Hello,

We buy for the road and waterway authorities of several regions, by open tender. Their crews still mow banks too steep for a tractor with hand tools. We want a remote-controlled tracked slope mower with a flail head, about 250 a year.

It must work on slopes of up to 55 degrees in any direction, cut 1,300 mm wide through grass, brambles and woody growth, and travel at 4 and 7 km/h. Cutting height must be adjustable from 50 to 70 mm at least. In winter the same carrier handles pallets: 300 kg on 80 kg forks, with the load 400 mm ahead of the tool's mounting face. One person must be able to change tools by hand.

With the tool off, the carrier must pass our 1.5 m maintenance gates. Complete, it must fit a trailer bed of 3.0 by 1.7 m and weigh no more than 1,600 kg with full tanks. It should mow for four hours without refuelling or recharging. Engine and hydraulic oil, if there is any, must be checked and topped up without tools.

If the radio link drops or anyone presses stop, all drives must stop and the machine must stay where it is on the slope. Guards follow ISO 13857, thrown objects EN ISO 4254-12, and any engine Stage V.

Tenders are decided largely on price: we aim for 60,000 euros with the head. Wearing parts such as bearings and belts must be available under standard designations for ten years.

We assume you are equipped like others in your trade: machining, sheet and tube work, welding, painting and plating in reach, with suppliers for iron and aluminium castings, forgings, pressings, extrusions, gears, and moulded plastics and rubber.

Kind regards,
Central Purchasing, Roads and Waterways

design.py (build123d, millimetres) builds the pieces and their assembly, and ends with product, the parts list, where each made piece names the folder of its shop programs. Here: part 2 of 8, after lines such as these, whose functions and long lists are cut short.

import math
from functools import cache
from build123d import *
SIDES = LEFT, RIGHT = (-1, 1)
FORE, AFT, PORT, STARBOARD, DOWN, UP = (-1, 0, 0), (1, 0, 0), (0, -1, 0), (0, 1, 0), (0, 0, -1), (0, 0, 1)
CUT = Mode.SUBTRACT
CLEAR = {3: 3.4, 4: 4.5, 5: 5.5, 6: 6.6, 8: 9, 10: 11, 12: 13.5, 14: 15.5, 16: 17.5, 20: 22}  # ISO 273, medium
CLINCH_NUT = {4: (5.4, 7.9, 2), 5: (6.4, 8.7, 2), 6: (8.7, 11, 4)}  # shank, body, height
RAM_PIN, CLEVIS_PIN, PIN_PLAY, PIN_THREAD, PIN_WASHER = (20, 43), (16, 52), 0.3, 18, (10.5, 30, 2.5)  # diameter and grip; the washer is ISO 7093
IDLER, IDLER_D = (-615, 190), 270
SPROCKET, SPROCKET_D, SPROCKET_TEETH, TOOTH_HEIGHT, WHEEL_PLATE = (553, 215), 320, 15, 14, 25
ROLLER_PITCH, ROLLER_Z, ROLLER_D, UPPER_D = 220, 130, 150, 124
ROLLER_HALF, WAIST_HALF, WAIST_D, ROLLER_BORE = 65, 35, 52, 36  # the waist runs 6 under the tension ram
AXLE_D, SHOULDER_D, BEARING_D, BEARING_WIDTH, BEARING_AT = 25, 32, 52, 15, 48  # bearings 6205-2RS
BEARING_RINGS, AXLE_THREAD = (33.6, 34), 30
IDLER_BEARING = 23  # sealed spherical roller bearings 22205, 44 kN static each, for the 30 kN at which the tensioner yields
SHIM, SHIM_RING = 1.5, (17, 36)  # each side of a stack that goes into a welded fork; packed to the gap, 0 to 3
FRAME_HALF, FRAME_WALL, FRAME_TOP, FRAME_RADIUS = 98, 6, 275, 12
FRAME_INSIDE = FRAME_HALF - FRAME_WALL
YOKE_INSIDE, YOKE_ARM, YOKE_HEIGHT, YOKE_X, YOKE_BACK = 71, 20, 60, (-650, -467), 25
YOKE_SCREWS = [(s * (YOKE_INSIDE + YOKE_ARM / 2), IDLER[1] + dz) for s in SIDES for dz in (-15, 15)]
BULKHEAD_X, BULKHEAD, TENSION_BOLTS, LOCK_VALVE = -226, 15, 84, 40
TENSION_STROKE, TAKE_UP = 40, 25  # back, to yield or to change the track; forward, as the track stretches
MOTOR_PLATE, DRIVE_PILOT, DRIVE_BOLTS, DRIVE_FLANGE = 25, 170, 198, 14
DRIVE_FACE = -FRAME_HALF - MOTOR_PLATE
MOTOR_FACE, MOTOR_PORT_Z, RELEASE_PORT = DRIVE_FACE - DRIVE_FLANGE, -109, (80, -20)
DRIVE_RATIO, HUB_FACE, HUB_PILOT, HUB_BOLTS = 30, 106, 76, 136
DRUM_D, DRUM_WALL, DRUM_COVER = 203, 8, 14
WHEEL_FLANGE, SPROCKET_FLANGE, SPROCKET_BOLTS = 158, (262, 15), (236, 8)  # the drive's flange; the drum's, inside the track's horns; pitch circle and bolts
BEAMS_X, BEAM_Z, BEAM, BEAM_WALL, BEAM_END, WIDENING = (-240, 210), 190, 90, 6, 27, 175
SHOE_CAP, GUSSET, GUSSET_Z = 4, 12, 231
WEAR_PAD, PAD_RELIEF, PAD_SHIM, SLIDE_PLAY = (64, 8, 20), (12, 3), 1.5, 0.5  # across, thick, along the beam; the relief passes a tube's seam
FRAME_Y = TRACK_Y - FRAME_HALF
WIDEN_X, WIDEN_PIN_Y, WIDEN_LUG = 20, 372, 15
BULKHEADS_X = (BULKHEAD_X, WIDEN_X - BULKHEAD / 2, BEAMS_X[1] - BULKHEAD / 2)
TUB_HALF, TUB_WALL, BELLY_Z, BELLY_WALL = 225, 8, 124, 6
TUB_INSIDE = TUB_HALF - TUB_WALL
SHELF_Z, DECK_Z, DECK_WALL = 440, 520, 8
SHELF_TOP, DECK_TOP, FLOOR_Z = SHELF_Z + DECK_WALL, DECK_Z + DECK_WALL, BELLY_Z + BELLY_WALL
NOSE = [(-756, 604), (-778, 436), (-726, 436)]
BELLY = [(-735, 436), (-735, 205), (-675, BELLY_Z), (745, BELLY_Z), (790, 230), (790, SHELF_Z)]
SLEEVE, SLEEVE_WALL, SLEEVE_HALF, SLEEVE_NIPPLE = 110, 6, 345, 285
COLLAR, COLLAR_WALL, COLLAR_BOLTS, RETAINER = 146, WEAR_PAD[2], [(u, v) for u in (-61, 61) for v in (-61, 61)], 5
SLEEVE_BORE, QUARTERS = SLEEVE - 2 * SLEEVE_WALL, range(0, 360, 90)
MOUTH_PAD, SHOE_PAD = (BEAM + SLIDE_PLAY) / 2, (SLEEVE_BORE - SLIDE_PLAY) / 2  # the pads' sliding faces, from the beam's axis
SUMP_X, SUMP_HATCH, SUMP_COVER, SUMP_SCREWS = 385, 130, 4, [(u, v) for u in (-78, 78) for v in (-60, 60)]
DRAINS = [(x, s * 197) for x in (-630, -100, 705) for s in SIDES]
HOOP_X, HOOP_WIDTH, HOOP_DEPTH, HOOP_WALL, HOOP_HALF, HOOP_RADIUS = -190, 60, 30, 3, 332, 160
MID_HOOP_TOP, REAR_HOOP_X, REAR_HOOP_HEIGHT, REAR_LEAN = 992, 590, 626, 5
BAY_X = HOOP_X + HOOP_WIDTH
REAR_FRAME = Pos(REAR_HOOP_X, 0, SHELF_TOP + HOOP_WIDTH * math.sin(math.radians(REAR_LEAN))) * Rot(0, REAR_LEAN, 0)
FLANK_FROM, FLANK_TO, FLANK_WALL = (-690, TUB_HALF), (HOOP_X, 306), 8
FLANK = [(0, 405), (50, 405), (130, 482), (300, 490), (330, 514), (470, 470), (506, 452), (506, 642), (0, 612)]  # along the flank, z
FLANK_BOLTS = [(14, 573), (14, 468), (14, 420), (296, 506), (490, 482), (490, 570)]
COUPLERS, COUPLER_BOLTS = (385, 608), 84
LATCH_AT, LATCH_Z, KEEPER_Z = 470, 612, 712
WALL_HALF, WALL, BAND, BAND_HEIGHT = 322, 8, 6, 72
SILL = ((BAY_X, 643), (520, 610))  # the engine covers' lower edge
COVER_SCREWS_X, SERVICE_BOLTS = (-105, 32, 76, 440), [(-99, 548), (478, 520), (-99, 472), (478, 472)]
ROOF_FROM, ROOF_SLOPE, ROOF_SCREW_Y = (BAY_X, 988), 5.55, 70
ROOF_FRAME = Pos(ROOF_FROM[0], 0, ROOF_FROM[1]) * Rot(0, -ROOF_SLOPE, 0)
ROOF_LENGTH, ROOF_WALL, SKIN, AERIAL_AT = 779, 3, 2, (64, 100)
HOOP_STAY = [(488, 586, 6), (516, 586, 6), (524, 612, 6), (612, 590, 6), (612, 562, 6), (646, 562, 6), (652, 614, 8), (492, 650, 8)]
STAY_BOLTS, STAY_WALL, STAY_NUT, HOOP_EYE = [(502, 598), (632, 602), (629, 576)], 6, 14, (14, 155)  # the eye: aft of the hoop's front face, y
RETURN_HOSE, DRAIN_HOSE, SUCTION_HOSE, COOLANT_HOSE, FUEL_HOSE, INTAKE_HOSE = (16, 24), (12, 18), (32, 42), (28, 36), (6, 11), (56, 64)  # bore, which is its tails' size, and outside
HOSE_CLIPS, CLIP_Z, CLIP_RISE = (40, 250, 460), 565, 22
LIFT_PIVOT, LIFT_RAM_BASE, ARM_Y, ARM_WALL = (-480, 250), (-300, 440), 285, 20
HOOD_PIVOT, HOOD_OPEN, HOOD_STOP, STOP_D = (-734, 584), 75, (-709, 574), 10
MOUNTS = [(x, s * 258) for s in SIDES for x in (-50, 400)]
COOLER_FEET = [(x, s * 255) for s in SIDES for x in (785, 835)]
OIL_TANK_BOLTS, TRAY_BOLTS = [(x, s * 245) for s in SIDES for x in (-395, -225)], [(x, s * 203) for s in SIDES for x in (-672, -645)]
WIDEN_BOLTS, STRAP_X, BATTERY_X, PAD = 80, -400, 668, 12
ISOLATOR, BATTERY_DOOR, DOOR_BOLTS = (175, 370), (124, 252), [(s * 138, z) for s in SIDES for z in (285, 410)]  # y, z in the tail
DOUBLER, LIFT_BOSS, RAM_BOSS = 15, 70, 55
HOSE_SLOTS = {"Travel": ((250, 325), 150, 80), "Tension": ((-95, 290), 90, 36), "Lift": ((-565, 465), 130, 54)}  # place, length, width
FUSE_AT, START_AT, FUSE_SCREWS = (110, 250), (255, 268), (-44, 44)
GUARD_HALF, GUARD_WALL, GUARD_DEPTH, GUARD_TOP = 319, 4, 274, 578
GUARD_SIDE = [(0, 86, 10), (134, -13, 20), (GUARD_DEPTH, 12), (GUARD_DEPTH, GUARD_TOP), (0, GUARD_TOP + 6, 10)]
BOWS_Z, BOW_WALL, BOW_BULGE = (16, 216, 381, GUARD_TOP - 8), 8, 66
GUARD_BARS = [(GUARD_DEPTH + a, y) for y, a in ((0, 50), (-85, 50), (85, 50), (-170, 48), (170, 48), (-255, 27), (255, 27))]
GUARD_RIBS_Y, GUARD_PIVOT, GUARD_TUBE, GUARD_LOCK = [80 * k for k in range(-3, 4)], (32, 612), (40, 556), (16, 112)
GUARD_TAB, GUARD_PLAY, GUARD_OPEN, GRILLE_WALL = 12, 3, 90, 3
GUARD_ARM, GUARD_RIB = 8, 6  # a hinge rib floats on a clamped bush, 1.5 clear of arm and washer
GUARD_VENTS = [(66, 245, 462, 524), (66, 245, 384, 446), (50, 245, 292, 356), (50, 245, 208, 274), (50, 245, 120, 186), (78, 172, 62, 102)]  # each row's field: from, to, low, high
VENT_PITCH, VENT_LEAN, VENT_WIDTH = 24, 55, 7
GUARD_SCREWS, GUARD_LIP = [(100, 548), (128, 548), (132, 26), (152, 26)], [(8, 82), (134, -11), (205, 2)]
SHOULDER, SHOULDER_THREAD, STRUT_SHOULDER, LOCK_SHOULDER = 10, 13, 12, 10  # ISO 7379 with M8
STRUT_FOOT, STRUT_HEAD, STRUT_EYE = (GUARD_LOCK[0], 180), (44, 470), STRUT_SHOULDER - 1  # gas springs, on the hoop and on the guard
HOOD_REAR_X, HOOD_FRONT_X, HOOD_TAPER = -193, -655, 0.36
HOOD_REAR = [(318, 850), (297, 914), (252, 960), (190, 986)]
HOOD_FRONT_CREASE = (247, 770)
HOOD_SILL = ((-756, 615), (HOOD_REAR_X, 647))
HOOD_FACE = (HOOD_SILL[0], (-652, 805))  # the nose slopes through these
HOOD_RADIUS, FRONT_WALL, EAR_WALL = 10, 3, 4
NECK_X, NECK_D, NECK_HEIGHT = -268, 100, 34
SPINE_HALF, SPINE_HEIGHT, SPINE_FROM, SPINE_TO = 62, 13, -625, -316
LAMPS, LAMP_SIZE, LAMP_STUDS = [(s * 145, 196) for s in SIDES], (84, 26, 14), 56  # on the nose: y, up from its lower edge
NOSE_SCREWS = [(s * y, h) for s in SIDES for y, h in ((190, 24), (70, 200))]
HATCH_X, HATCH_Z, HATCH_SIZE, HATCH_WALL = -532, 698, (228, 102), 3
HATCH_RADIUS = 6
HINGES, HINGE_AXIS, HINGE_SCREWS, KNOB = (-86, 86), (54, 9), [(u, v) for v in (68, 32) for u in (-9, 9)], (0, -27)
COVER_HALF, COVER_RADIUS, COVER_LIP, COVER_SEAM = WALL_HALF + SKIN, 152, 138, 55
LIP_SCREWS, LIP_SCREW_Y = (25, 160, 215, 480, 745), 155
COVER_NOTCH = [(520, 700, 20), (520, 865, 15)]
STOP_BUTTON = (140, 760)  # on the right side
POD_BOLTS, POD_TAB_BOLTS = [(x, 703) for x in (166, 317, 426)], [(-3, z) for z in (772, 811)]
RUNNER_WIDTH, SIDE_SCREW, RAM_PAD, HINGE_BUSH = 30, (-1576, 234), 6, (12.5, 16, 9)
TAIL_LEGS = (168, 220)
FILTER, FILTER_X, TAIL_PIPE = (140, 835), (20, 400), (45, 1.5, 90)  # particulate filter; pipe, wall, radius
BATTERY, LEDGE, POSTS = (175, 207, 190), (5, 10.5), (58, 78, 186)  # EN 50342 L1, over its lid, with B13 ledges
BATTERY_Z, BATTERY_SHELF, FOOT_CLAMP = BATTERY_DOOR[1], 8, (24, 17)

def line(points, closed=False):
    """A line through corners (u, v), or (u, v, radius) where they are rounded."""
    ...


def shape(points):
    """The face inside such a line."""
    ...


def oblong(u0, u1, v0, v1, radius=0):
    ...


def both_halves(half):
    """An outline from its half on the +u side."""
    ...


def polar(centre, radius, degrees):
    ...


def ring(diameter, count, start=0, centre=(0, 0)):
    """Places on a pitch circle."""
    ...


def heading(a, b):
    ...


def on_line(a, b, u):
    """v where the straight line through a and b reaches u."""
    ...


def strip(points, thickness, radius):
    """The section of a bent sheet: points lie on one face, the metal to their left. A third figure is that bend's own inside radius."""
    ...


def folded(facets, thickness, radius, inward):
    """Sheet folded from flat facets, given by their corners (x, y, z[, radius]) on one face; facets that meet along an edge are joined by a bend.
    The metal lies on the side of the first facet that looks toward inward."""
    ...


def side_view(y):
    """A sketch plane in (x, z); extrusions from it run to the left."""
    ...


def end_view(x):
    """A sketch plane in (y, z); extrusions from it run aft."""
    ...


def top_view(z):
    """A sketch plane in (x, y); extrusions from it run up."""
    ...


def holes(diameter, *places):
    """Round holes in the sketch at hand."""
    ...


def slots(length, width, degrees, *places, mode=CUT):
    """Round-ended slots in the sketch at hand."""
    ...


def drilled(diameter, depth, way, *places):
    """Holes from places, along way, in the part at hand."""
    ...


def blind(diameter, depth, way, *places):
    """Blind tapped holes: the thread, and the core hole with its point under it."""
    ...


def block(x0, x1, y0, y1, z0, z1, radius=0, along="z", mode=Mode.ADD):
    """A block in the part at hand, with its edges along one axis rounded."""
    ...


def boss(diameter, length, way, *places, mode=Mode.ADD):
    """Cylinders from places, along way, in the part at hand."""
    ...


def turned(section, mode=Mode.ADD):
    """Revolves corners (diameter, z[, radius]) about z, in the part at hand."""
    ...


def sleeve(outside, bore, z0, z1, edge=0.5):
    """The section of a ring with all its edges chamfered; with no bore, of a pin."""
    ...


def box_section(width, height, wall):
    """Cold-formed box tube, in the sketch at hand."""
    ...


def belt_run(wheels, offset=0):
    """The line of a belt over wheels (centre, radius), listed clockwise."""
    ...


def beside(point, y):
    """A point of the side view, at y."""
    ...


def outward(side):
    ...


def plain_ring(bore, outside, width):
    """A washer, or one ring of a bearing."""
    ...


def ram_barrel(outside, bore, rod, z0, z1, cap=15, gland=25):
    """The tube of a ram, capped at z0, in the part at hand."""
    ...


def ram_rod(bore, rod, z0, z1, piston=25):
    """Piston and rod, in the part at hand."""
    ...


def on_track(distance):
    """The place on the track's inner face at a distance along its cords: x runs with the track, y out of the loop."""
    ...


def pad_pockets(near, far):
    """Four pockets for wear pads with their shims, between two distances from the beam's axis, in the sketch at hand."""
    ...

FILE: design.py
@cache
def make_beam_shoe():
    """Flush with the beam's inner end, 3 clear of the tightest sleeve; its pads stand out of it"""
    with BuildPart() as shoe:
        with BuildSketch(top_view(-WEAR_PAD[2])):
            RectangleRounded(BEAM, BEAM, 2 * BEAM_WALL)
            pad_pockets(SHOE_PAD - WEAR_PAD[1] - PAD_SHIM, BEAM)
            holes(44, (0, 0))
        extrude(amount=WEAR_PAD[2])
    return shoe.part


@cache
def make_shoe_cap():
    """Shuts the shoe's pockets; it is plug-welded through its hole, which also vents the beam"""
    with BuildPart() as cap:
        with BuildSketch(top_view(-WEAR_PAD[2] - SHOE_CAP)):
            RectangleRounded(BEAM, BEAM, 2 * BEAM_WALL)
            holes(56, (0, 0))
        extrude(amount=SHOE_CAP)
    return cap.part


@cache
def make_wear_pad():
    """Slides on y = 0, at 10 MPa when the tracks are at full width"""
    (width, thick, length), (relief, deep) = WEAR_PAD, PAD_RELIEF
    with BuildPart() as pad:
        with BuildSketch():
            add(shape(both_halves([(relief / 2, deep, 2), (relief / 2, 0), (width / 2, 0, 1), (width / 2, thick)])))
        extrude(amount=length)
    return pad.part


@cache
def make_pad_shim():
    """Behind each pad. Cut in steps of 0.5 up to 3 and picked for the tubes as they measure and the beams' spacing as welded:
    0.5 of play is left, and 1.5 fore and aft on the rear beam, so that the front one alone locates the track"""
    width, thick, length = WEAR_PAD
    with BuildPart() as shim:
        with BuildSketch(side_view(thick + PAD_SHIM)):
            add(shape(oblong(-width / 2, width / 2, 0, length, 1)))
        extrude(amount=PAD_SHIM)
    return shim.part


@cache
def make_drive_gusset():
    """Boxes the frame's end and backs the motor plate against the track's pull; drawn for the right side and turned over for the left"""
    start, step, end = BULKHEADS_X[-1] + BULKHEAD, 388, SPROCKET[0] - DRIVE_PILOT / 2 - 4
    with BuildPart() as gusset:
        with BuildSketch(top_view(-GUSSET / 2)):
            add(shape([(start, -FRAME_INSIDE), (step, -FRAME_INSIDE), (step, -FRAME_HALF), (end, -FRAME_HALF), (end, 14 - FRAME_HALF, 4),
                       (360, -24, 30), (360, FRAME_INSIDE), (start, FRAME_INSIDE)]))
        extrude(amount=GUSSET)
    return gusset.part


@cache
def make_widening_lug():
    """Its slot lets the beams, not the ram's rod, take the track's pull."""
    reach = FRAME_Y - WIDEN_PIN_Y
    with BuildPart() as lug:
        with BuildSketch(top_view(-WIDEN_LUG / 2)):
            add(shape([(-35, reach), (-18, -18, 16), (18, -18, 16), (35, reach)]))
            slots(CLEVIS_PIN[0] + 4, CLEVIS_PIN[0] + 0.3, 0, (0, 0))
        extrude(amount=WIDEN_LUG)
    return lug.part


def bearing_bore(width=BEARING_WIDTH):
    """Half the bore of a roller or hub, from its face in: a seat for a bearing of that width."""
    seat, shoulder = BEARING_D - 0.02, bearing_shoulder(width)
    return [(seat + 2, ROLLER_HALF), (seat, ROLLER_HALF - 1), (seat, shoulder), (ROLLER_BORE, shoulder)]


def bearing_shoulder(width):
    """All bearings end on one plane; a wider one starts further in."""
    return BEARING_AT + BEARING_WIDTH - width


def both_ends(half):
    """A turned section from its half on the +z side."""
    return [*half, *((d, -z) for d, z in reversed(half))]


def roller(diameter):
    """Two treads that straddle the track's horns."""
    with BuildPart() as wheel:
        turned(both_ends([(WAIST_D, WAIST_HALF), (diameter, WAIST_HALF), (diameter, ROLLER_HALF - 4), (diameter - 8, ROLLER_HALF), *bearing_bore()]))
    return wheel.part


@cache
def make_lower_roller():
    return roller(ROLLER_D)


@cache
def make_upper_roller():
    return roller(UPPER_D)


@cache
def make_idler_hub():
    with BuildPart() as hub:
        turned(both_ends([(70, ROLLER_HALF - 2), (66, ROLLER_HALF), *bearing_bore(IDLER_BEARING)]))
    return hub.part


@cache
def make_idler_wheel():
    """Runs between the track's horns."""
    with BuildPart() as wheel:
        with BuildSketch(top_view(-WHEEL_PLATE / 2)):
            Circle(IDLER_D / 2)
            holes(70.3, (0, 0))
            holes(56, *ring(166, 6))
        extrude(amount=WHEEL_PLATE)
    return wheel.part


def axle(half, width=BEARING_WIDTH, bolted=True):
    """The bearings sit against the collar in its middle; beyond them it is relieved."""
    seat, neck, shoulder, past = AXLE_D + 0.01, AXLE_D - 0.1, bearing_shoulder(width), BEARING_AT + BEARING_WIDTH
    with BuildPart() as shaft:
        turned(both_ends([(SHOULDER_D, shoulder), (seat, shoulder), (seat, past), (neck, past + 0.5), (neck, half - 1), (neck - 2, half), (0, half)]))
        if bolted:
            blind(16, AXLE_THREAD, DOWN, (0, 0, half))
            blind(16, AXLE_THREAD, UP, (0, 0, -half))
    return shaft.part


@cache
def make_lower_axle():
    return axle(FRAME_INSIDE - SHIM - 0.2)


@cache
def make_upper_axle():
    return axle(FRAME_HALF - SHIM - 0.2)


@cache
def make_idler_axle():
    return axle(YOKE_INSIDE + YOKE_ARM - 1, IDLER_BEARING, bolted=False)


def collar(face):
    """Clamps the bearing's inner ring; its flange keeps soil off the seal."""
    length = face - BEARING_AT - BEARING_WIDTH
    with BuildPart() as part:
        turned([(AXLE_D + 1, 0), (SHOULDER_D, 0), (SHOULDER_D, 3), (55, 3), (55, 6), (38, 6), (38, length - 1), (36, length), (AXLE_D, length), (AXLE_D, 0.5)])
    return part.part


@cache
def make_lower_collar():
    return collar(FRAME_INSIDE - SHIM)


@cache
def make_upper_collar():
    return collar(FRAME_HALF - SHIM)


@cache
def make_idler_collar():
    return collar(YOKE_INSIDE)


@cache
def make_yoke_arm():
    with BuildPart() as arm:
        with BuildSketch(side_view(YOKE_ARM / 2)):
            low, high = IDLER[1] - YOKE_HEIGHT / 2, IDLER[1] + YOKE_HEIGHT / 2
            add(shape([(YOKE_X[0], low, 12), (YOKE_X[1], low), (YOKE_X[1], high), (YOKE_X[0], high, 12)]))
            holes(AXLE_D, IDLER)
        extrude(amount=YOKE_ARM)
        blind(10, 20, FORE, *[(YOKE_X[1], 0, z) for _, z in YOKE_SCREWS[:2]])
    return arm.part


@cache
def make_yoke_back():
    with BuildPart() as plate:
        with BuildSketch(end_view(YOKE_X[1])):
            with Locations((0, IDLER[1])):
                RectangleRounded(2 * (YOKE_INSIDE + YOKE_ARM), YOKE_HEIGHT - 4, 4)
            holes(CLEAR[12], (0, IDLER[1]))
        extrude(amount=YOKE_BACK)
        drilled(10.5, YOKE_BACK, AFT, *[(YOKE_X[1], *p) for p in YOKE_SCREWS])
    return plate.part


@cache
def make_tension_barrel():
    """Flanged to the bulkhead at z = 0. The cartridge in its port lets the 50 bar feed in and none out below 190 bar, which is 30 kN: backing at peak torque puts
    20.6 kN on the idler, so it gives way only to a stone in the track. The cartridge's bleed screw, behind the frame's cover, slackens the track"""
    with BuildPart() as barrel:
        ram_barrel(56, 45, 30, 0, 150, gland=110 - TENSION_STROKE - TAKE_UP)
        with BuildSketch():
            RectangleRounded(TENSION_BOLTS + 24, 56, 8)
            holes(10, *[(s * TENSION_BOLTS / 2, 0) for s in SIDES])
        extrude(amount=14)
        boss(24, LOCK_VALVE, DOWN, (0, 0, 0))
        boss(10, 6, DOWN, (0, 7, -LOCK_VALVE))
    return barrel.part


@cache
def make_tension_rod():
    reach = BULKHEAD_X - YOKE_X[1] - YOKE_BACK
    with BuildPart() as rod:
        ram_rod(45, 30, 15 + TENSION_STROKE, reach)
        drilled(12, 24, DOWN, (0, 0, reach))
    return rod.part


@cache
def make_sprocket():
    """15 teeth on a 344 pitch circle: 4 and 7 km/h, and 940 N m to climb 55 degrees.
    A bolted ring: with the drum drawn out, it is moved aft, clear of the frame's end, and comes off over the drive."""
    pitch, root = 360 / SPROCKET_TEETH, SPROCKET_D / 2
    start = heading(SPROCKET, tuple(on_track(0).position))
    tooth = [(root, -6.4), (root + TOOTH_HEIGHT, -3.2), (root + TOOTH_HEIGHT, 3.2), (root, 6.4)]
    with BuildPart() as wheel:
        with BuildSketch(top_view(-WHEEL_PLATE / 2)):
            Circle(root)
            add([shape([(0, 0)] + [(*polar((0, 0), r, start + k * pitch + a), 4 * (r > root)) for r, a in tooth]) for k in range(SPROCKET_TEETH)])
            holes(DRUM_D + 0.8, (0, 0))
            holes(CLEAR[10], *ring(*SPROCKET_BOLTS))
        extrude(amount=WHEEL_PLATE)
    return wheel.part


@cache
def make_sprocket_drum():
    with BuildPart() as drum:
        with BuildSketch(top_view(-WHEEL_PLATE / 2)):
            Circle(DRUM_D / 2)
            holes(DRUM_D - 2 * DRUM_WALL, (0, 0))
        extrude(amount=HUB_FACE + WHEEL_PLATE / 2)
    return drum.part


@cache
def make_sprocket_flange():
    """Welded on the drum, whose end pilots the sprocket; the bolts go into it from inboard, and end flush."""
    with BuildPart() as flange:
        with BuildSketch(top_view(WHEEL_PLATE / 2)):
            Circle(SPROCKET_FLANGE[0] / 2)
            holes(DRUM_D + 0.3, (0, 0))
            holes(10, *ring(*SPROCKET_BOLTS))
        extrude(amount=SPROCKET_FLANGE[1])
    return flange.part


@cache
def make_drum_cover():
    face = HUB_FACE + DRUM_COVER
    with BuildPart() as cover:
        turned([(HUB_PILOT + 2, HUB_FACE), (DRUM_D, HUB_FACE), (DRUM_D, face - 5), (DRUM_D - 10, face), (HUB_PILOT + 6, face), (HUB_PILOT, face - 3), (HUB_PILOT, HUB_FACE + 1)])
        drilled(CLEAR[14], DRUM_COVER, UP, *[(*p, HUB_FACE) for p in ring(HUB_BOLTS, 5, 180)])
    return cover.part


# The travel drive is bought as one unit: piston motor, brake, planetary reducer


@cache
def make_drive_housing():
    with BuildPart() as housing:
        turned([(40, MOTOR_FACE), (222, MOTOR_FACE), (222, DRIVE_FACE), (DRIVE_PILOT, DRIVE_FACE), (DRIVE_PILOT, -90), (150, -80), (150, 84), (146, 88),
                (110, 88), (110, 10), (126, 4), (126, -100), (40, -100)])
        drilled(CLEAR[12], DRIVE_FLANGE, UP, *[(*p, MOTOR_FACE) for p in ring(DRIVE_BOLTS, 6)])
    return housing.part


@cache
def make_travel_motor():
    """z = 0 lies on the reducer. Two working ports, and small ones for the case drain, the second speed and the brake, which only its own line can free."""
    with BuildPart() as case:
        turned([(0, -106), (112, -106, 8), (112, -46), (132, -36), (132, 0), (104, 0), (104, -28), (88, -32), (88, -90), (0, -90)])
        block(-45, 45, -42, 42, -121, -98, 8)
        boss(24, 16, FORE, *[(-45, s * 22, MOTOR_PORT_Z) for s in SIDES])
        for s in SIDES:
            boss(14, 28, outward(s), *[(u * 12, s * 36, MOTOR_PORT_Z - 4) for u in SIDES])
            boss(14, 20, outward(-s), (0, s * RELEASE_PORT[0], RELEASE_PORT[1]))
    return case.part


@cache
def make_motor_barrel():
    """Cylinder barrel, brake discs and sun shaft."""
    with BuildPart() as barrel:
        turned([(0, -89.9), (78, -89.9), (78, -36), (50, -36), (50, -14), (100, -14), (100, -10), (22, -10),
                (22, -90 - MOTOR_FACE), (25, -90 - MOTOR_FACE), (25, -14 - MOTOR_FACE), (0, -14 - MOTOR_FACE)])
        drilled(13, 40, UP, *[(*p, -76) for p in ring(52, 9)])
    return barrel.part


@cache
def make_brake_pack():
    with BuildPart() as pack:
        turned([(56, -26), (104, -26), (104, -14.2), (56, -14.2)])
    return pack.part


@cache
def make_drive_output():
    """Planets, carrier, shaft and wheel flange."""
    with BuildPart() as output:
        turned([(0, -12), (116, -12), (116, 2), (70, 2), (70, 12), (60, 12), (60, 90), (WHEEL_FLANGE, 90), (WHEEL_FLANGE, HUB_FACE),
                (HUB_PILOT - 0.1, HUB_FACE), (HUB_PILOT - 0.1, HUB_FACE + 8), (60, HUB_FACE + 13), (0, HUB_FACE + 13)])
        boss(20, 6, DOWN, *[(*p, -12) for p in ring(75.5, 4)])
        boss(50, 70, DOWN, *[(*p, -18) for p in ring(75.5, 4)])
        drilled(14, 16, DOWN, *[(*p, HUB_FACE) for p in ring(HUB_BOLTS, 5, 180)])
    return output.part


# ---------------------------------------------------------------- Hull


def in_side_view(frame, a, h):
    """(x, z) of a point in a leaning frame."""
    spot = (frame * Pos(a, 0, h)).position
    return spot.X, spot.Z


def rear_hoop_x(z):
    return REAR_HOOP_X + (z - REAR_FRAME.position.Z) * math.tan(math.radians(REAR_LEAN))


def sill(x, above=0):
    return x, on_line(*SILL, x) + above


def flank_place(side, out=0):
    """The frame of a flank: x along it, z up, the origin on the ground under its front edge, out from its inner face."""
    return Pos(FLANK_FROM[0], side * FLANK_FROM[1]) * Rot(0, 0, side * heading(FLANK_FROM, FLANK_TO)) * Pos(0, side * out)


@cache
def make_tub_side():
    with BuildPart() as side:
        with BuildSketch(side_view(TUB_WALL / 2)):
            add(shape([(-759, 609, 18), (-781, 440, 60), (-790, 290, 60), (-715, 119, 40), (750, 119, 20), (796, 228, 20), (796, SHELF_Z),
                       (HOOP_X, SHELF_Z), (HOOP_X, DECK_Z), (FLANK_FROM[0], DECK_Z), (FLANK_FROM[0], 611, 4)]))
            with Locations(*[(x, BEAM_Z) for x in BEAMS_X]):
                RectangleRounded(SLEEVE + 0.3, SLEEVE + 0.3, 2 * SLEEVE_WALL, mode=CUT)
            slots(72, 52, 90, (WIDEN_X, BEAM_Z + 10))
            holes(CLEAR[10], *[(WIDEN_X + s * WIDEN_BOLTS / 2, BEAM_Z) for s in SIDES])
            holes(8, HOOD_PIVOT)
            holes(STOP_D + 0.3, HOOD_STOP)
            for place, length, width in HOSE_SLOTS.values():
                slots(length, width, 0, place)
        extrude(amount=TUB_WALL)
    return side.part


@cache
def slot_grommet(length, width, wall):
    """Rubber edging that keeps the hoses off a slot's cut edge."""
    with BuildPart() as edging:
        for z, height, lip in ((-2, 2, 5), (0, wall, 0), (wall, 2, 5)):
            with BuildSketch(top_view(z)):
                SlotOverall(length + lip, width + lip)
                SlotOverall(length - 4, width - 4, mode=CUT)
            extrude(amount=height)
    return edging.part


@cache
def make_tub_doubler():
    """Spreads the pull between a lift ram's boss and the arm's."""
    with BuildPart() as plate:
        with BuildSketch(side_view(DOUBLER / 2)):
            add(-Face(belt_run([(LIFT_PIVOT, 85), (LIFT_RAM_BASE, 70)])))
            holes(LIFT_BOSS + 0.3, LIFT_PIVOT)
            holes(RAM_BOSS + 0.3, LIFT_RAM_BASE)
        extrude(amount=DOUBLER)
    return plate.part


@cache
def make_belly():
    with BuildPart() as belly:
        with BuildSketch(side_view(TUB_INSIDE)):
            add(strip(BELLY, BELLY_WALL, 12))
        extrude(amount=2 * TUB_INSIDE)
        tail, (half, low) = BELLY[-1][0], BATTERY_DOOR
        drilled(24.5, BELLY_WALL, FORE, (tail, *ISOLATOR))
        drilled(6, BELLY_WALL, FORE, *[(tail, *p) for p in DOOR_BOLTS])
        block(tail - BELLY_WALL, tail, -half, half, low, SHELF_Z + 20, 10, "x", CUT)
        block(SUMP_X - SUMP_HATCH / 2, SUMP_X + SUMP_HATCH / 2, -SUMP_HATCH / 2, SUMP_HATCH / 2, BELLY_Z, FLOOR_Z, 20, mode=CUT)
        drilled(8, BELLY_WALL, UP, *[(SUMP_X + u, v, BELLY_Z) for u, v in SUMP_SCREWS])
        drilled(20, BELLY_WALL, UP, *[(*p, BELLY_Z) for p in DRAINS])
    return belly.part


@cache
def make_sump_cover():
    """Under the engine's drain plug"""
    with BuildPart() as cover:
        with BuildSketch():
            RectangleRounded(SUMP_HATCH + 54, SUMP_HATCH + 24, 14)
            holes(CLEAR[8], *SUMP_SCREWS)
        extrude(amount=SUMP_COVER)
    return cover.part


def clamp_screws():
    return [(BATTERY_X + s * (BATTERY[0] + FOOT_CLAMP[0]) / 2, 0) for s in SIDES]


@cache
def make_battery_shelf():
    """Level with the door's sill, so that the battery slides straight out"""
    with BuildPart() as shelf:
        with BuildSketch(top_view(BATTERY_Z - BATTERY_SHELF)):
            add(shape(oblong(clamp_screws()[0][0] - 16, BELLY[-1][0] - BELLY_WALL, -TUB_INSIDE, TUB_INSIDE)))
            holes(8, *clamp_screws())
        extrude(amount=BATTERY_SHELF)
    return shelf.part


@cache
def make_battery_door():
    half, low = BATTERY_DOOR
    with BuildPart() as door:
        with BuildSketch(end_view(BELLY[-1][0])):
            add(shape(oblong(-half - 26, half + 26, low - 14, SHELF_Z, 8)))
            holes(CLEAR[6], *DOOR_BOLTS)
        extrude(amount=3)
    return door.part


@cache
def make_nose_plate():
    with BuildPart() as nose:
        with BuildSketch(side_view(TUB_INSIDE)):
            add(strip(NOSE, 4, 8))
        extrude(amount=2 * TUB_INSIDE)
    return nose.part


@cache
def make_sleeve():
    with BuildPart() as tube:
        with BuildSketch(top_view(-SLEEVE_HALF)):
            box_section(SLEEVE, SLEEVE, SLEEVE_WALL)
        extrude(amount=2 * SLEEVE_HALF)
        drilled(8, SLEEVE_WALL, PORT, *[(0, SLEEVE / 2, s * SLEEVE_NIPPLE) for s in SIDES])
    return tube.part


@cache
def make_sleeve_collar():
    """Hoops the sleeve's mouth and seats four wear pads, which the sleeve's end and the retainer shut in"""
    with BuildPart() as collar:
        with BuildSketch():
            RectangleRounded(COLLAR, COLLAR, 12)
            RectangleRounded(SLEEVE_BORE + 2, SLEEVE_BORE + 2, SLEEVE_WALL + 1, mode=CUT)
            pad_pockets(BEAM / 2, MOUTH_PAD + WEAR_PAD[1] + PAD_SHIM)
            holes(CLEAR[6], *COLLAR_BOLTS)
        extrude(amount=COLLAR_WALL)
    return collar.part


@cache
def make_bush_retainer():
    """Passes over the beam's shoe"""
    with BuildPart() as plate:
        with BuildSketch():
            RectangleRounded(COLLAR, COLLAR, 12)
            RectangleRounded(SLEEVE_BORE, SLEEVE_BORE, SLEEVE_WALL + 2, mode=CUT)
            holes(6, *COLLAR_BOLTS)
        extrude(amount=RETAINER)
    return plate.part

@cache
def make_shelf():
    """Carries the hoops, the engine and the cooler; drawn for the right side and turned over for the left."""
    with BuildPart() as shelf:
        with BuildSketch(top_view(-DECK_WALL / 2)):
            add(shape([(HOOP_X, 200), (855, 200, 10), (855, 298, 10), (700, 298, 20), (660, HOOP_HALF + 5, 20), (HOOP_X, HOOP_HALF + 5)]))
            holes(CLEAR[10], *MOUNTS[2:], *COOLER_FEET[2:])
            holes(5, *[(x + u, y) for x, y in (FUSE_AT, START_AT) for u in FUSE_SCREWS])
        extrude(amount=DECK_WALL)
    return shelf.part


@cache
def make_deck():
    """Carries the oil tank and the tray."""
    with BuildPart() as deck:
        with BuildSketch(top_view(-DECK_WALL / 2)):
            add(shape([(FLANK_FROM[0], 190), (HOOP_X, 190), FLANK_TO, FLANK_FROM]))
            holes(8, *OIL_TANK_BOLTS[2:], *TRAY_BOLTS[2:])
        extrude(amount=DECK_WALL)
    return deck.part


def hoop(height):
    """Box tube bent over its flat side; the origin lies between its feet, on its front face."""
    leg, top, radius = HOOP_HALF - HOOP_DEPTH / 2, height - HOOP_DEPTH / 2, HOOP_RADIUS - HOOP_DEPTH / 2
    path = end_view(HOOP_WIDTH / 2) * line([(-leg, 0), (-leg, top, radius), (leg, top, radius), (leg, 0)])
    with BuildPart() as tube:
        with BuildSketch():
            with Locations((HOOP_WIDTH / 2, -leg)):
                box_section(HOOP_WIDTH, HOOP_DEPTH, HOOP_WALL)
        sweep(path=path)
    return tube.part


@cache
def make_mid_hoop():
    return hoop(MID_HOOP_TOP - SHELF_TOP)


@cache
def make_rear_hoop():
    with BuildPart() as tube:
        add(hoop(REAR_HOOP_HEIGHT))
        for s in SIDES:
            drilled(STAY_NUT, HOOP_DEPTH, outward(-s), *stay_holes(s))  # for threaded sleeves, welded through both walls
    return tube.part


def stay_holes(side):
    """In the rear hoop's own frame."""
    return [Plane(REAR_FRAME).to_local_coords(Vector(beside(p, side * HOOP_HALF))) for p in STAY_BOLTS[1:]]


@cache
def make_hoop_stay():
    with BuildPart() as stay:
        with BuildSketch(side_view(STAY_WALL / 2)):
            add(shape(HOOP_STAY))
            holes(CLEAR[8], *STAY_BOLTS)
        extrude(amount=STAY_WALL)
    return stay.part


@cache
def make_hoop_eye():
    with BuildPart() as eye:
        with BuildSketch(side_view(3)):
            add(shape([(-12, 0), (12, 0), (12, 27, 11.5), (-12, 27, 11.5)]))
            holes(12, (0, 15))
        extrude(amount=6)
    return eye.part


@cache
def make_hose_clip():
    """A rubber-lined P-clip; z = 0 lies on the wall, and the hose runs along x."""
    outside = RETURN_HOSE[1] + 5
    with BuildPart() as clip:
        block(-8, 8, 0, CLIP_RISE + 8, 0, 2, 2)
        boss(outside, 16, AFT, (-8, 0, outside / 2))
        drilled(RETURN_HOSE[1], 16, AFT, (-8, 0, outside / 2))
        drilled(CLEAR[6], 2, UP, (0, CLIP_RISE, 0))
    return clip.part


def flank_holes(bolt, screw):
    holes(bolt, *FLANK_BOLTS, *[(COUPLERS[0] + s * COUPLER_BOLTS / 2, COUPLERS[1]) for s in SIDES])
    holes(screw, *[(LATCH_AT + s * 14, LATCH_Z) for s in SIDES])
    with Locations(COUPLERS):
        RectangleRounded(50, 60, 4, mode=CUT)


@cache
def make_flank():
    with BuildPart() as flank:
        with BuildSketch(side_view(FLANK_WALL / 2)):
            add(shape(FLANK))
            add(shape(oblong(60, 300, 542, 596, 15)), mode=CUT)
            flank_holes(8, 5)
        extrude(amount=FLANK_WALL)
    return flank.part


@cache
def make_flank_cover():
    with BuildPart() as cover:
        with BuildSketch(side_view(SKIN / 2)):
            add(shape([(u + 4 * ((u < 1) - (u > 500)), z, 4) for u, z in FLANK]))
            flank_holes(CLEAR[8], CLEAR[5])
        extrude(amount=SKIN)
    return cover.part


@cache
def make_bay_wall():
    top = sill(500, 38)
    with BuildPart() as wall:
        with BuildSketch(side_view(WALL / 2)):
            add(shape([(BAY_X, SHELF_TOP), (rear_hoop_x(SHELF_TOP), SHELF_TOP), (rear_hoop_x(top[1]), top[1]), top, sill(BAY_X, 38)]))
            add(shape([(-75, 466, 15), (455, 466, 15), (*sill(455, -BAND_HEIGHT - 14), 15), (*sill(-75, -BAND_HEIGHT - 14), 15)]), mode=CUT)
            holes(6, *[sill(x, 22) for x in COVER_SCREWS_X], *[(x, CLIP_Z + CLIP_RISE) for x in HOSE_CLIPS])
            holes(CLEAR[8], STAY_BOLTS[0])
            holes(8, *SERVICE_BOLTS)
        extrude(amount=WALL)
    return wall.part


@cache
def make_sill_band():
    end = rear_hoop_x(535) - 0.5
    with BuildPart() as band:
        with BuildSketch(side_view(BAND / 2)):
            add(shape([sill(BAY_X, -BAND_HEIGHT), sill(end, -BAND_HEIGHT), sill(end + 6, -2), sill(BAY_X, -2)]))
            holes(8, STAY_BOLTS[0])
        extrude(amount=BAND)
    return band.part


@cache
def make_wall_post():
    with BuildPart() as post:
        with BuildSketch(side_view(BAND)):
            add(shape([(502, SHELF_TOP), (566, SHELF_TOP), sill(566, -BAND_HEIGHT), sill(502, -BAND_HEIGHT)]))
        extrude(amount=2 * BAND)
    return post.part


@cache
def make_service_cover():
    with BuildPart() as cover:
        with BuildSketch(side_view(SKIN / 2)):
            add(shape([(-116, 458, 6), (494, 458, 6), (*sill(494, -BAND_HEIGHT - 6), 6), (*sill(-116, -BAND_HEIGHT - 6), 6)]))
            holes(CLEAR[8], *SERVICE_BOLTS)
        extrude(amount=SKIN)
    return cover.part


def roof_tab(outline, screw):
    """Drawn in the roof's frame, its top under the roof."""
    with BuildPart() as tab:
        with BuildSketch(side_view(7.5)):
            add(shape(outline))
        extrude(amount=15)
        drilled(6, 16, DOWN, (screw, 0, -SKIN - ROOF_WALL))
    return tab.part


def roof_end(h):
    """Where the roof's frame meets the rear hoop, at a height in that frame."""
    a, b = in_side_view(ROOF_FRAME, 0, h), in_side_view(ROOF_FRAME, 1000, h)
    return 1000 * (rear_hoop_x(a[1]) - a[0]) / (b[0] - a[0] - rear_hoop_x(b[1]) + rear_hoop_x(a[1])), h


@cache
def make_front_roof_tab():
    lean, top = math.tan(math.radians(ROOF_SLOPE)), -SKIN - ROOF_WALL
    return roof_tab([(lean * (top - 14), top - 14), (30, top - 14, 4), (30, top), (lean * top, top)], 18)


@cache
def make_rear_roof_tab():
    top = -SKIN - ROOF_WALL
    return roof_tab([(ROOF_LENGTH - 36, top - 14, 4), roof_end(top - 14), roof_end(top), (ROOF_LENGTH - 36, top)], ROOF_LENGTH - 24)


@cache
def make_guard_arm():
    """Hinge arm of the guard, on top of the rear hoop; in the guard's frame."""
    back, front = -6, -6 - HOOP_WIDTH
    with BuildPart() as arm:
        with BuildSketch(side_view(GUARD_ARM / 2)):
            add(shape([(front + 4, REAR_HOOP_HEIGHT), (back + 2, REAR_HOOP_HEIGHT), (back + 2, 606), (GUARD_PIVOT[0] + 22, 590, 14), (GUARD_PIVOT[0] + 16, 632, 12),
                       (-10, 640, 40), (front + 4, 632, 4)]))
            holes(HINGE_BUSH[0], GUARD_PIVOT)
        extrude(amount=GUARD_ARM)
    return arm.part


@cache
def make_guard_tab():
    """Takes a lock bolt, or a gas spring's foot."""
    with BuildPart() as tab:
        with BuildSketch(side_view(GUARD_TAB / 2)):
            add(shape([(-6, GUARD_LOCK[1] - 22), (34, GUARD_LOCK[1] - 16, 10), (34, GUARD_LOCK[1] + 16, 10), (-6, GUARD_LOCK[1] + 22)]))
            holes(8, GUARD_LOCK)
        extrude(amount=GUARD_TAB)
    return tab.part


@cache
def make_stop_pin():
    with BuildPart() as pin:
        turned(sleeve(STOP_D, 0, 2 - TUB_WALL, 8))
    return pin.part


@cache
def make_strap_pad():
    """Welded to the belly"""
    with BuildPart() as pad:
        with BuildSketch():
            RectangleRounded(40, 22, 4)
            holes(8, (0, 0))
        extrude(amount=PAD)
    return pad.part


@cache
def make_floor_stop():
    """Welded behind the fuel tank and at both ends of the battery"""
    with BuildPart() as stop:
        with BuildSketch(end_view(-2)):
            add(shape(both_halves([(75, 0), (75, 24, 6)])))
        extrude(amount=4)
    return stop.part


def pivot_boss(diameter, length, seat, thread):
    with BuildPart() as part:
        turned([(thread, 0), (diameter, 0), (diameter, length - 1), (diameter - 2, length), (seat + 1, length), (seat, length - 0.5), (seat, length - 14), (thread, length - 14)])
    return part.part


@cache
def make_lift_boss():
    return pivot_boss(LIFT_BOSS, ARM_Y - ARM_WALL / 2 - 0.5 - TUB_HALF, 35, 20)


@cache
def make_ram_boss():
    return pivot_boss(RAM_BOSS, ARM_Y - 15 - TUB_HALF, 25, 16)


# ---------------------------------------------------------------- Radiator guard


@cache
def make_guard_side():
    run = math.tan(math.radians(90 - VENT_LEAN))
    with BuildPart() as side:
        with BuildSketch(side_view(GUARD_WALL / 2)):
            add(shape(GUARD_SIDE))
            for start, end, low, high in GUARD_VENTS:  # the slots at each end of a row are cut short
                for foot in range(start - VENT_PITCH, end - 6, VENT_PITCH):
                    a, b = max(foot, start), min(foot + (high - low) * run, end)
                    slots((b - a) / math.cos(math.radians(VENT_LEAN)) + VENT_WIDTH, VENT_WIDTH, VENT_LEAN, ((a + b) / 2, low + ((a + b) / 2 - foot) / run))
            holes(SHOULDER + 0.5, GUARD_LOCK)
            holes(5, *GUARD_SCREWS)
            holes(30.3, GUARD_TUBE)
        extrude(amount=GUARD_WALL)
    return side.part


@cache
def make_guard_lip():
    with BuildPart() as lip:
        with BuildSketch(side_view(7)):
            add(strip(GUARD_LIP, GUARD_WALL, 16))
        extrude(amount=14)
    return lip.part


@cache
def make_guard_bow():
    half = [(GUARD_DEPTH + BOW_BULGE, 185, 300), (GUARD_DEPTH + 22, GUARD_HALF + 14, 30), (GUARD_DEPTH - 62, GUARD_HALF + 14, 10), (GUARD_DEPTH - 62, GUARD_HALF),
            (GUARD_DEPTH, GUARD_HALF), (GUARD_DEPTH, 280, 20), (GUARD_DEPTH + 32, 175, 200)]
    with BuildPart() as bow:
        with BuildSketch():
            add(shape([*half, *((p[0], -p[1], *p[2:]) for p in reversed(half))]))
            holes(16.3, *GUARD_BARS)
        extrude(amount=BOW_WALL)
    return bow.part


@cache
def make_guard_bar():
    with BuildPart() as bar:
        boss(16, BOWS_Z[-1] + BOW_WALL - 3 - BOWS_Z[0], UP, (0, 0, BOWS_Z[0]))
    return bar.part


@cache
def make_guard_tube():
    with BuildPart() as tube:
        with BuildSketch(top_view(-GUARD_HALF - 6)):
            Circle(15)
            holes(24, (0, 0))
        extrude(amount=2 * GUARD_HALF + 12)
    return tube.part


@cache
def make_tube_plug():
    with BuildPart() as plug:
        turned([(0, 3), (26, 3), (30, 1.5), (30, 0), (24.1, 0), (24.1, -12), (22, -14), (19, -14), (19, 0), (0, 0)])
    return plug.part


@cache
def make_guard_rib():
    with BuildPart() as rib:
        with BuildSketch(side_view(GUARD_RIB / 2)):
            add(shape([(14, 530, 16), (66, 530, 16), (80, 596, 14), (200, 592, 100), (270, GUARD_TOP), (GUARD_DEPTH + 40, GUARD_TOP), (GUARD_DEPTH + 40, GUARD_TOP + 10, 6),
                       (205, 618, 150), (14, 631, 16)]))
            holes(30.3, GUARD_TUBE)
            holes(HINGE_BUSH[1] + 0.6, GUARD_PIVOT)
        extrude(amount=GUARD_RIB)
    return rib.part


@cache
def make_guard_grille():
    """A slotted panel behind the bars, between the two lowest bows."""
    low, high = BOWS_Z[0] + BOW_WALL, BOWS_Z[1]
    corners = [(GUARD_DEPTH + a, y) for a, y in ((5, -288), (37, -172), (37, 172), (5, 288))]
    with BuildPart() as grille:
        with BuildSketch(top_view(low)):
            add(strip(corners, GRILLE_WALL, 6))
        extrude(amount=high - low)
        for (a, b), count in zip(zip(corners, corners[1:]), (2, 10, 2)):
            way = (Vector(*b) - Vector(*a)).normalized()
            with BuildSketch(Plane((Vector(*a) + Vector(*b)) / 2 + Vector(0, 0, (low + high) / 2), way, way.cross(Vector(UP)))):
                slots(76, 12, 70, *[(29 * (k - (count - 1) / 2), s * 44) for k in range(count) for s in SIDES], mode=Mode.ADD)
        extrude(amount=-GRILLE_WALL, mode=CUT)
    return grille.part


@cache
def make_strut_lug():
    return plain_ring(8, 30, GUARD_TAB + GUARD_PLAY)


def strut_lengths():
    """Between a gas spring's eyes: as drawn, shortest and longest."""
    shut = math.dist(STRUT_FOOT, STRUT_HEAD)
    return shut, shut, math.dist(STRUT_FOOT, swung(STRUT_HEAD, GUARD_PIVOT, -GUARD_OPEN))


@cache
def make_strut_barrel():
    _, shortest, longest = strut_lengths()
    with BuildPart() as barrel:
        ram_barrel(19, 16, 8, 24, 60 + longest - shortest, cap=10, gland=16)
        boss(10, 17, UP, (0, 0, 8))
        eye(0, 20, SHOULDER + 0.1, STRUT_EYE)
    return barrel.part


@cache
def make_strut_rod():
    with BuildPart() as rod:
        ram_rod(16, 8, 34, strut_lengths()[0] - 8, piston=10)
        eye(strut_lengths()[0], 20, SHOULDER + 0.1, STRUT_EYE)
    return rod.part


# ---------------------------------------------------------------- Hood


def hood_crease(k, x):
    """A point on one of the four creases of the hood's right shoulder."""
    front = [f + HOOD_TAPER * (r - r0) for f, r, r0 in zip(HOOD_FRONT_CREASE, HOOD_REAR[k], HOOD_REAR[0])]
    return x, *(on_line((HOOD_FRONT_X, f), (HOOD_REAR_X, r), x) for f, r in zip(front, HOOD_REAR[k]))


def hood_rim():
    """The corners of the hood's right half, from the sill up: at the nose, and at the hoop."""
    def at_nose(k):
        gaps = [(hood_crease(k, x)[2] - on_line(*HOOD_FACE, x), x) for x in (HOOD_FRONT_X, HOOD_REAR_X)]
        return hood_crease(k, on_line(*gaps, 0))

    feet = [(x, hood_crease(0, x)[1], z) for x, z in HOOD_SILL]
    return [feet[0], *map(at_nose, range(4))], [feet[1], *(hood_crease(k, HOOD_REAR_X) for k in range(4))]


def hood_side(side, x, z):
    """The plane of a side at a point: x along the sill, y up on the left and down on the right."""
    front, rear = (Vector(r[0][0], side * r[0][1], r[0][2]) for r in hood_rim())
    return Plane((x, side * hood_crease(0, x)[1], z), rear - front, (rear - front).cross(Vector(UP)) * -side)


def hood_top(x):
    a, b = (Vector(v, 0, hood_crease(3, v)[2]) for v in (x, x + 1))
    return Plane(a, b - a, (b - a).cross(Vector(STARBOARD)))


def hood_nose():
    """The plane of the nose: x to the left, y up the slope."""
    foot, top = (Vector(beside(p, 0)) for p in HOOD_FACE)
    return Plane(foot, PORT, Vector(PORT).cross(top - foot))


def nose_outline(inset=0):
    corners = [hood_nose().to_local_coords(Vector(p)) for p in hood_rim()[0]]
    return both_halves([(-c.X - inset * (1, 1, 0.9, 0.6, 0.3)[k], c.Y + inset * (0.5, -0.2, -0.5, -0.8, -1)[k]) for k, c in enumerate(corners)])


@cache
def make_hood():
    front, rear = hood_rim()
    other = lambda p: (p[0], -p[1], p[2])
    halves = [[front[k], rear[k], rear[k + 1], front[k + 1]] for k in (3, 2, 1, 0)]
    with BuildPart() as hood:
        add(folded([[front[4], rear[4], other(rear[4]), other(front[4])], *halves, *([other(p) for p in f] for f in halves)], SKIN, HOOD_RADIUS, DOWN))
        with BuildSketch(hood_top(NECK_X)):
            Circle(NECK_D / 2 - 2)
        with BuildSketch(hood_top(-590)):
            for s in SIDES:
                slots(64, 7, s * 55, *[(26 * k, s * 140) for k in range(4)], mode=Mode.ADD)
        for s in SIDES:
            with BuildSketch(hood_side(s, -690, 640)):
                for length, u, v in ((100, -4, 36), (58, 12, 17), (14, 26, -2)):
                    slots(length, 8, -s * 58, (u, -s * v), mode=Mode.ADD)
            with BuildSketch(hood_side(s, *keeper_place())):
                with Locations((-10, 0), (10, 0)):
                    Circle(CLEAR[4] / 2)
        with BuildSketch(hood_side(LEFT, HATCH_X, HATCH_Z)):
            RectangleRounded(HATCH_SIZE[0] - 20, HATCH_SIZE[1] - 20, 8)
            with Locations(*[(h + u, v) for h in HINGES for u, v in HINGE_SCREWS[:2]]):
                Circle(CLEAR[4] / 2)
        extrude(amount=-SKIN, mode=CUT)
    return hood.part


def keeper_place():
    return (flank_place(RIGHT, FLANK_WALL + SKIN + 6) * Pos(LATCH_AT, 0)).position.X, KEEPER_Z


def nose_holes(screw):
    holes(screw, *NOSE_SCREWS)
    holes(CLEAR[5], *[(y + s * LAMP_STUDS / 2, h) for y, h in LAMPS for s in SIDES])
    holes(12, *LAMPS)


@cache
def make_hood_front():
    with BuildPart() as front:
        with BuildSketch():
            add(shape(nose_outline()))
            nose_holes(CLINCH_NUT[5][0])
        extrude(amount=FRONT_WALL)
    return front.part


@cache
def make_nose_panel():
    with BuildPart() as panel:
        with BuildSketch():
            add(shape(nose_outline(14)))
            nose_holes(CLEAR[5])
        extrude(amount=SKIN)
    return panel.part


@cache
def make_lamp():
    length, height, depth = LAMP_SIZE
    with BuildPart() as lamp:
        block(-length / 2, length / 2, -height / 2, height / 2, 0, depth, 8)
        chamfer(faces().sort_by(Axis.Z)[-1].edges(), 3)
        drilled(5, 9, UP, *[(s * LAMP_STUDS / 2, 0, 0) for s in SIDES])
        boss(9, 12, DOWN, (0, 0, 0))
    return lamp.part


def spine(half, height, length):
    """A low hat section that stiffens a flat top."""
    with BuildPart() as hat:
        with BuildSketch(end_view(0)):
            add(strip([(-half, 0), (9 - half, height - SKIN), (half - 9, height - SKIN), (half, 0)], SKIN, 2))
        extrude(amount=length)
    return hat.part


@cache
def make_hood_spine():
    return spine(SPINE_HALF, SPINE_HEIGHT, (hood_top(SPINE_TO).origin - hood_top(SPINE_FROM).origin).length)


@cache
def make_hood_neck():
    """Stands over the oil filler."""
    with BuildPart() as neck:
        with BuildSketch():
            Circle(NECK_D / 2)
            holes(NECK_D - 4, (0, 0))
        extrude(amount=NECK_HEIGHT)
    return neck.part


@cache
def make_hood_ear():
    """Its toe meets the stop pin when the hood stands open, 24 degrees past its balance."""
    reach = math.dist(HOOD_PIVOT, HOOD_STOP)
    toe = heading(HOOD_PIVOT, HOOD_STOP) - math.degrees(math.asin(STOP_D / 2 / reach)) - HOOD_OPEN
    on_nose = lambda z: (on_line(*(p[::-1] for p in HOOD_FACE), z), z)
    with BuildPart() as ear:
        with BuildSketch(side_view(EAR_WALL / 2)):
            add(shape([on_nose(650), on_nose(616), (-751, 600), (-755, 578, 10), (*polar(HOOD_PIVOT, 33, toe - 24), 3), (*polar(HOOD_PIVOT, 32, toe), 2),
                       polar(HOOD_PIVOT, 14, toe), (-719, 574, 6), (-719, 612), (-728, 645)]))
            holes(16.4, HOOD_PIVOT)
        extrude(amount=EAR_WALL)
    return ear.part


@cache
def make_hood_pivot():
    """Clamped to the tub by its bolt; the ear turns on it."""
    with BuildPart() as bush:
        turned([(8.5, 0), (16, 0), (16, EAR_WALL + 1), (22, EAR_WALL + 1), (22, EAR_WALL + 3.5), (21, EAR_WALL + 4), (8.5, EAR_WALL + 4)])
    return bush.part


@cache
def make_hatch():
    with BuildPart() as hatch:
        with BuildSketch():
            RectangleRounded(*HATCH_SIZE, HATCH_RADIUS)
            holes(CLEAR[4], *[(h + u, v) for h in HINGES for u, v in HINGE_SCREWS[2:]], KNOB)
        extrude(amount=HATCH_WALL)
    return hatch.part


@cache
def make_hinge_leaf():
    """The fixed half of a friction hinge."""
    v, h = HINGE_AXIS
    with BuildPart() as leaf:
        block(-18, 18, v + 6, 77, 0, 9, 3)
        for s in SIDES:
            block(s * 9.1, s * 18, v, v + 10, 4, 9)
            boss(11, 8.9, (s, 0, 0), (s * 9.1, v, h))
        boss(5, 20, AFT, (-10, v, h))
        drilled(4, 7, UP, *[(*p, 0) for p in HINGE_SCREWS[:2]])
    return leaf.part


@cache
def make_hinge_wing():
    v, h = HINGE_AXIS
    with BuildPart() as wing:
        block(-18, 18, 24, v - 6, HATCH_WALL, 11, 3)
        block(-9, 9, v - 10, v, 6, 11)
        boss(11, 18, AFT, (-9, v, h))
        drilled(5.05, 18, AFT, (-9, v, h))
        drilled(4, 7, UP, *[(*p, HATCH_WALL) for p in HINGE_SCREWS[2:]])
    return wing.part


@cache
def make_hatch_knob():
    with BuildPart() as knob:
        turned([(0, 0), (34, 0), (34, 4), (28, 9), (0, 9)])
        block(-16, 16, -3, 3, 4, 20, 2.5)
        drilled(4, 7, UP, (0, 0, 0))
    return knob.part


@cache
def make_latch_base():
    """The foot of a rubber draw latch: y runs along its strap, z off the flank."""
    with BuildPart() as base:
        block(-21, 21, -9, 9, 0, 3, 3)
        for s in SIDES:
            block(s * 6.1, s * 8.5, -7, 7, 3, 22, 3, "x")
        boss(5, 14, AFT, (-7, 0, 15))
        drilled(CLEAR[5], 3, UP, (-14, 0, 0), (14, 0, 0))
    return base.part


@cache
def make_latch_strap():
    catch = KEEPER_Z - LATCH_Z
    with BuildPart() as strap:
        boss(16, 12, AFT, (-6, 0, 15))
        boss(10, catch + 20, STARBOARD, (0, 4, 15))
        boss(17, 10, STARBOARD, (0, catch + 6.6, 15))
        boss(13, 48, AFT, (-24, catch + 26, 15))
        drilled(5.05, 12, AFT, (-6, 0, 15))
    return strap.part


@cache
def make_latch_keeper():
    with BuildPart() as keeper:
        block(-16, 16, -7, 7, 0, 22, 3)
        block(-5.4, 5.4, -7, 7, 2.5, 22, mode=CUT)
        drilled(4, 8, UP, (-10, 0, 0), (10, 0, 0))
    return keeper.part


# ---------------------------------------------------------------- Engine covers


def on_shoulder(along, round_it, side):
    """The plane on a cover, along the roof and a distance round from where the shoulder begins; x runs aft."""
    turn = max(round_it, 0) / COVER_RADIUS
    normal = Vector(0, side * math.cos(turn), math.sin(turn))
    centre = Vector(along, side * (COVER_HALF - COVER_RADIUS), min(round_it, 0) - COVER_RADIUS)
    return Plane(ROOF_FRAME * Location(Plane(centre + normal * COVER_RADIUS, AFT, normal)))


def cover_line(side, less):
    """One face of a cover in section: up from the sill, a quarter circle over the shoulder, and in to the lip."""
    y, z, radius = side * (COVER_HALF - less), -less, COVER_RADIUS - less
    spots = [(y, -520), (y, z - radius), (y, z), (y - side * radius, z), (side * COVER_LIP, z)]
    return Wire([Edge.make_line(*spots[:2]), Edge.make_bezier(*spots[1:4], weights=[1, math.sqrt(0.5), 1]), Edge.make_line(*spots[3:])])


def side_cover(side, outline, sill_screws, lip_screws):
    """A side rolled over into a lip on the roof, in the part at hand."""
    outer, inner = (cover_line(side, less) for less in (0, SKIN))
    section = Face(Wire([*outer.edges(), *inner.edges(), *(Edge.make_line(outer @ end, inner @ end) for end in (0, 1))]))
    extrude(ROOF_FRAME * (end_view(-80) * section), 950, dir=Plane(ROOF_FRAME).x_dir)
    extrude(side_view(400) * shape(outline), 800, mode=Mode.INTERSECT)
    drilled(CLEAR[6], SKIN, outward(side), *[beside(sill(x, 22), side * WALL_HALF) for x in sill_screws])
    drilled(CLEAR[6], SKIN, -Plane(ROOF_FRAME).z_dir, *[(ROOF_FRAME * Pos(a, side * LIP_SCREW_Y)).position for a in lip_screws])


def front_cover(side):
    rows = [(-132, 74, 52, 3, 48), (-58, 74, 52, 3, 52), (18, 74, 60, 4, 44), (96, 70, 68, 5, 36), (170, 56, 72, 5, 40)]  # round, length, angle, slots, first slot
    rows += [(-116, 28, 52, 1, 30), (-42, 28, 52, 1, 34), (-146, 36, 52, 1, 122), (-74, 30, 52, 1, 122)]  # short ones fill the corners
    with BuildPart() as cover:
        side_cover(side, [sill(BAY_X + 2), sill(COVER_SEAM - 1), (COVER_SEAM - 1, 1100), (BAY_X + 2, 1100)], COVER_SCREWS_X[:2], LIP_SCREWS[:2])
        for round_it, length, angle, count, start in rows:
            for k in range(count):
                along = start + (26 if round_it > 0 else 28) * k + min(round_it - COVER_RADIUS, -100) * 0.1
                with BuildSketch(on_shoulder(along, round_it, side).offset(2)):
                    SlotOverall(length, 8, rotation=-side * angle)
        extrude(amount=-16, mode=CUT)
        if side == LEFT:
            drilled(CLEAR[6], SKIN, PORT, *[beside(p, -WALL_HALF) for p in POD_TAB_BOLTS])
    return cover.part


def engine_cover(side):
    top, count, length, land, angle = 190, 21, 80, 10, 76
    with BuildPart() as cover:
        rear = lambda z: (rear_hoop_x(z) - 2, z)
        corner = [sill(460), *COVER_NOTCH, rear(COVER_NOTCH[-1][1])] if side == LEFT else [rear(sill(REAR_HOOP_X)[1])]  # the right one covers the fan belt
        side_cover(side, [sill(COVER_SEAM + 1), *corner, rear(1100), (COVER_SEAM + 1, 1100)], COVER_SCREWS_X[2:], LIP_SCREWS[2:])
        for k in range(count):  # a row of slots climbs the shoulder toward the tail; a second row fills the corner above it
            foot = 30 + 7.5 * max(k - 3, 0)
            crest = min(foot + length, top)
            for low, high in [(foot, crest)] + [(crest + land, top)] * (top - crest > 3 * land):
                with BuildSketch(on_shoulder(206 + 25 * k + (high + low) / 2 * 0.1, (high + low) / 2, side).offset(2)):
                    SlotOverall(high - low, 9, rotation=-side * angle)
        extrude(amount=-16, mode=CUT)
        if side == LEFT:
            drilled(CLEAR[6], SKIN, PORT, *[beside(p, -WALL_HALF) for p in POD_BOLTS])
        else:
            drilled(22.5, SKIN, STARBOARD, beside(STOP_BUTTON, WALL_HALF))
            drilled(TAIL_PIPE[0] + 24, SKIN, STARBOARD, (FILTER_X[1] + TAIL_LEGS[0], WALL_HALF, FILTER[1]))
    return cover.part


@cache
def make_left_front_cover():
    return front_cover(LEFT)
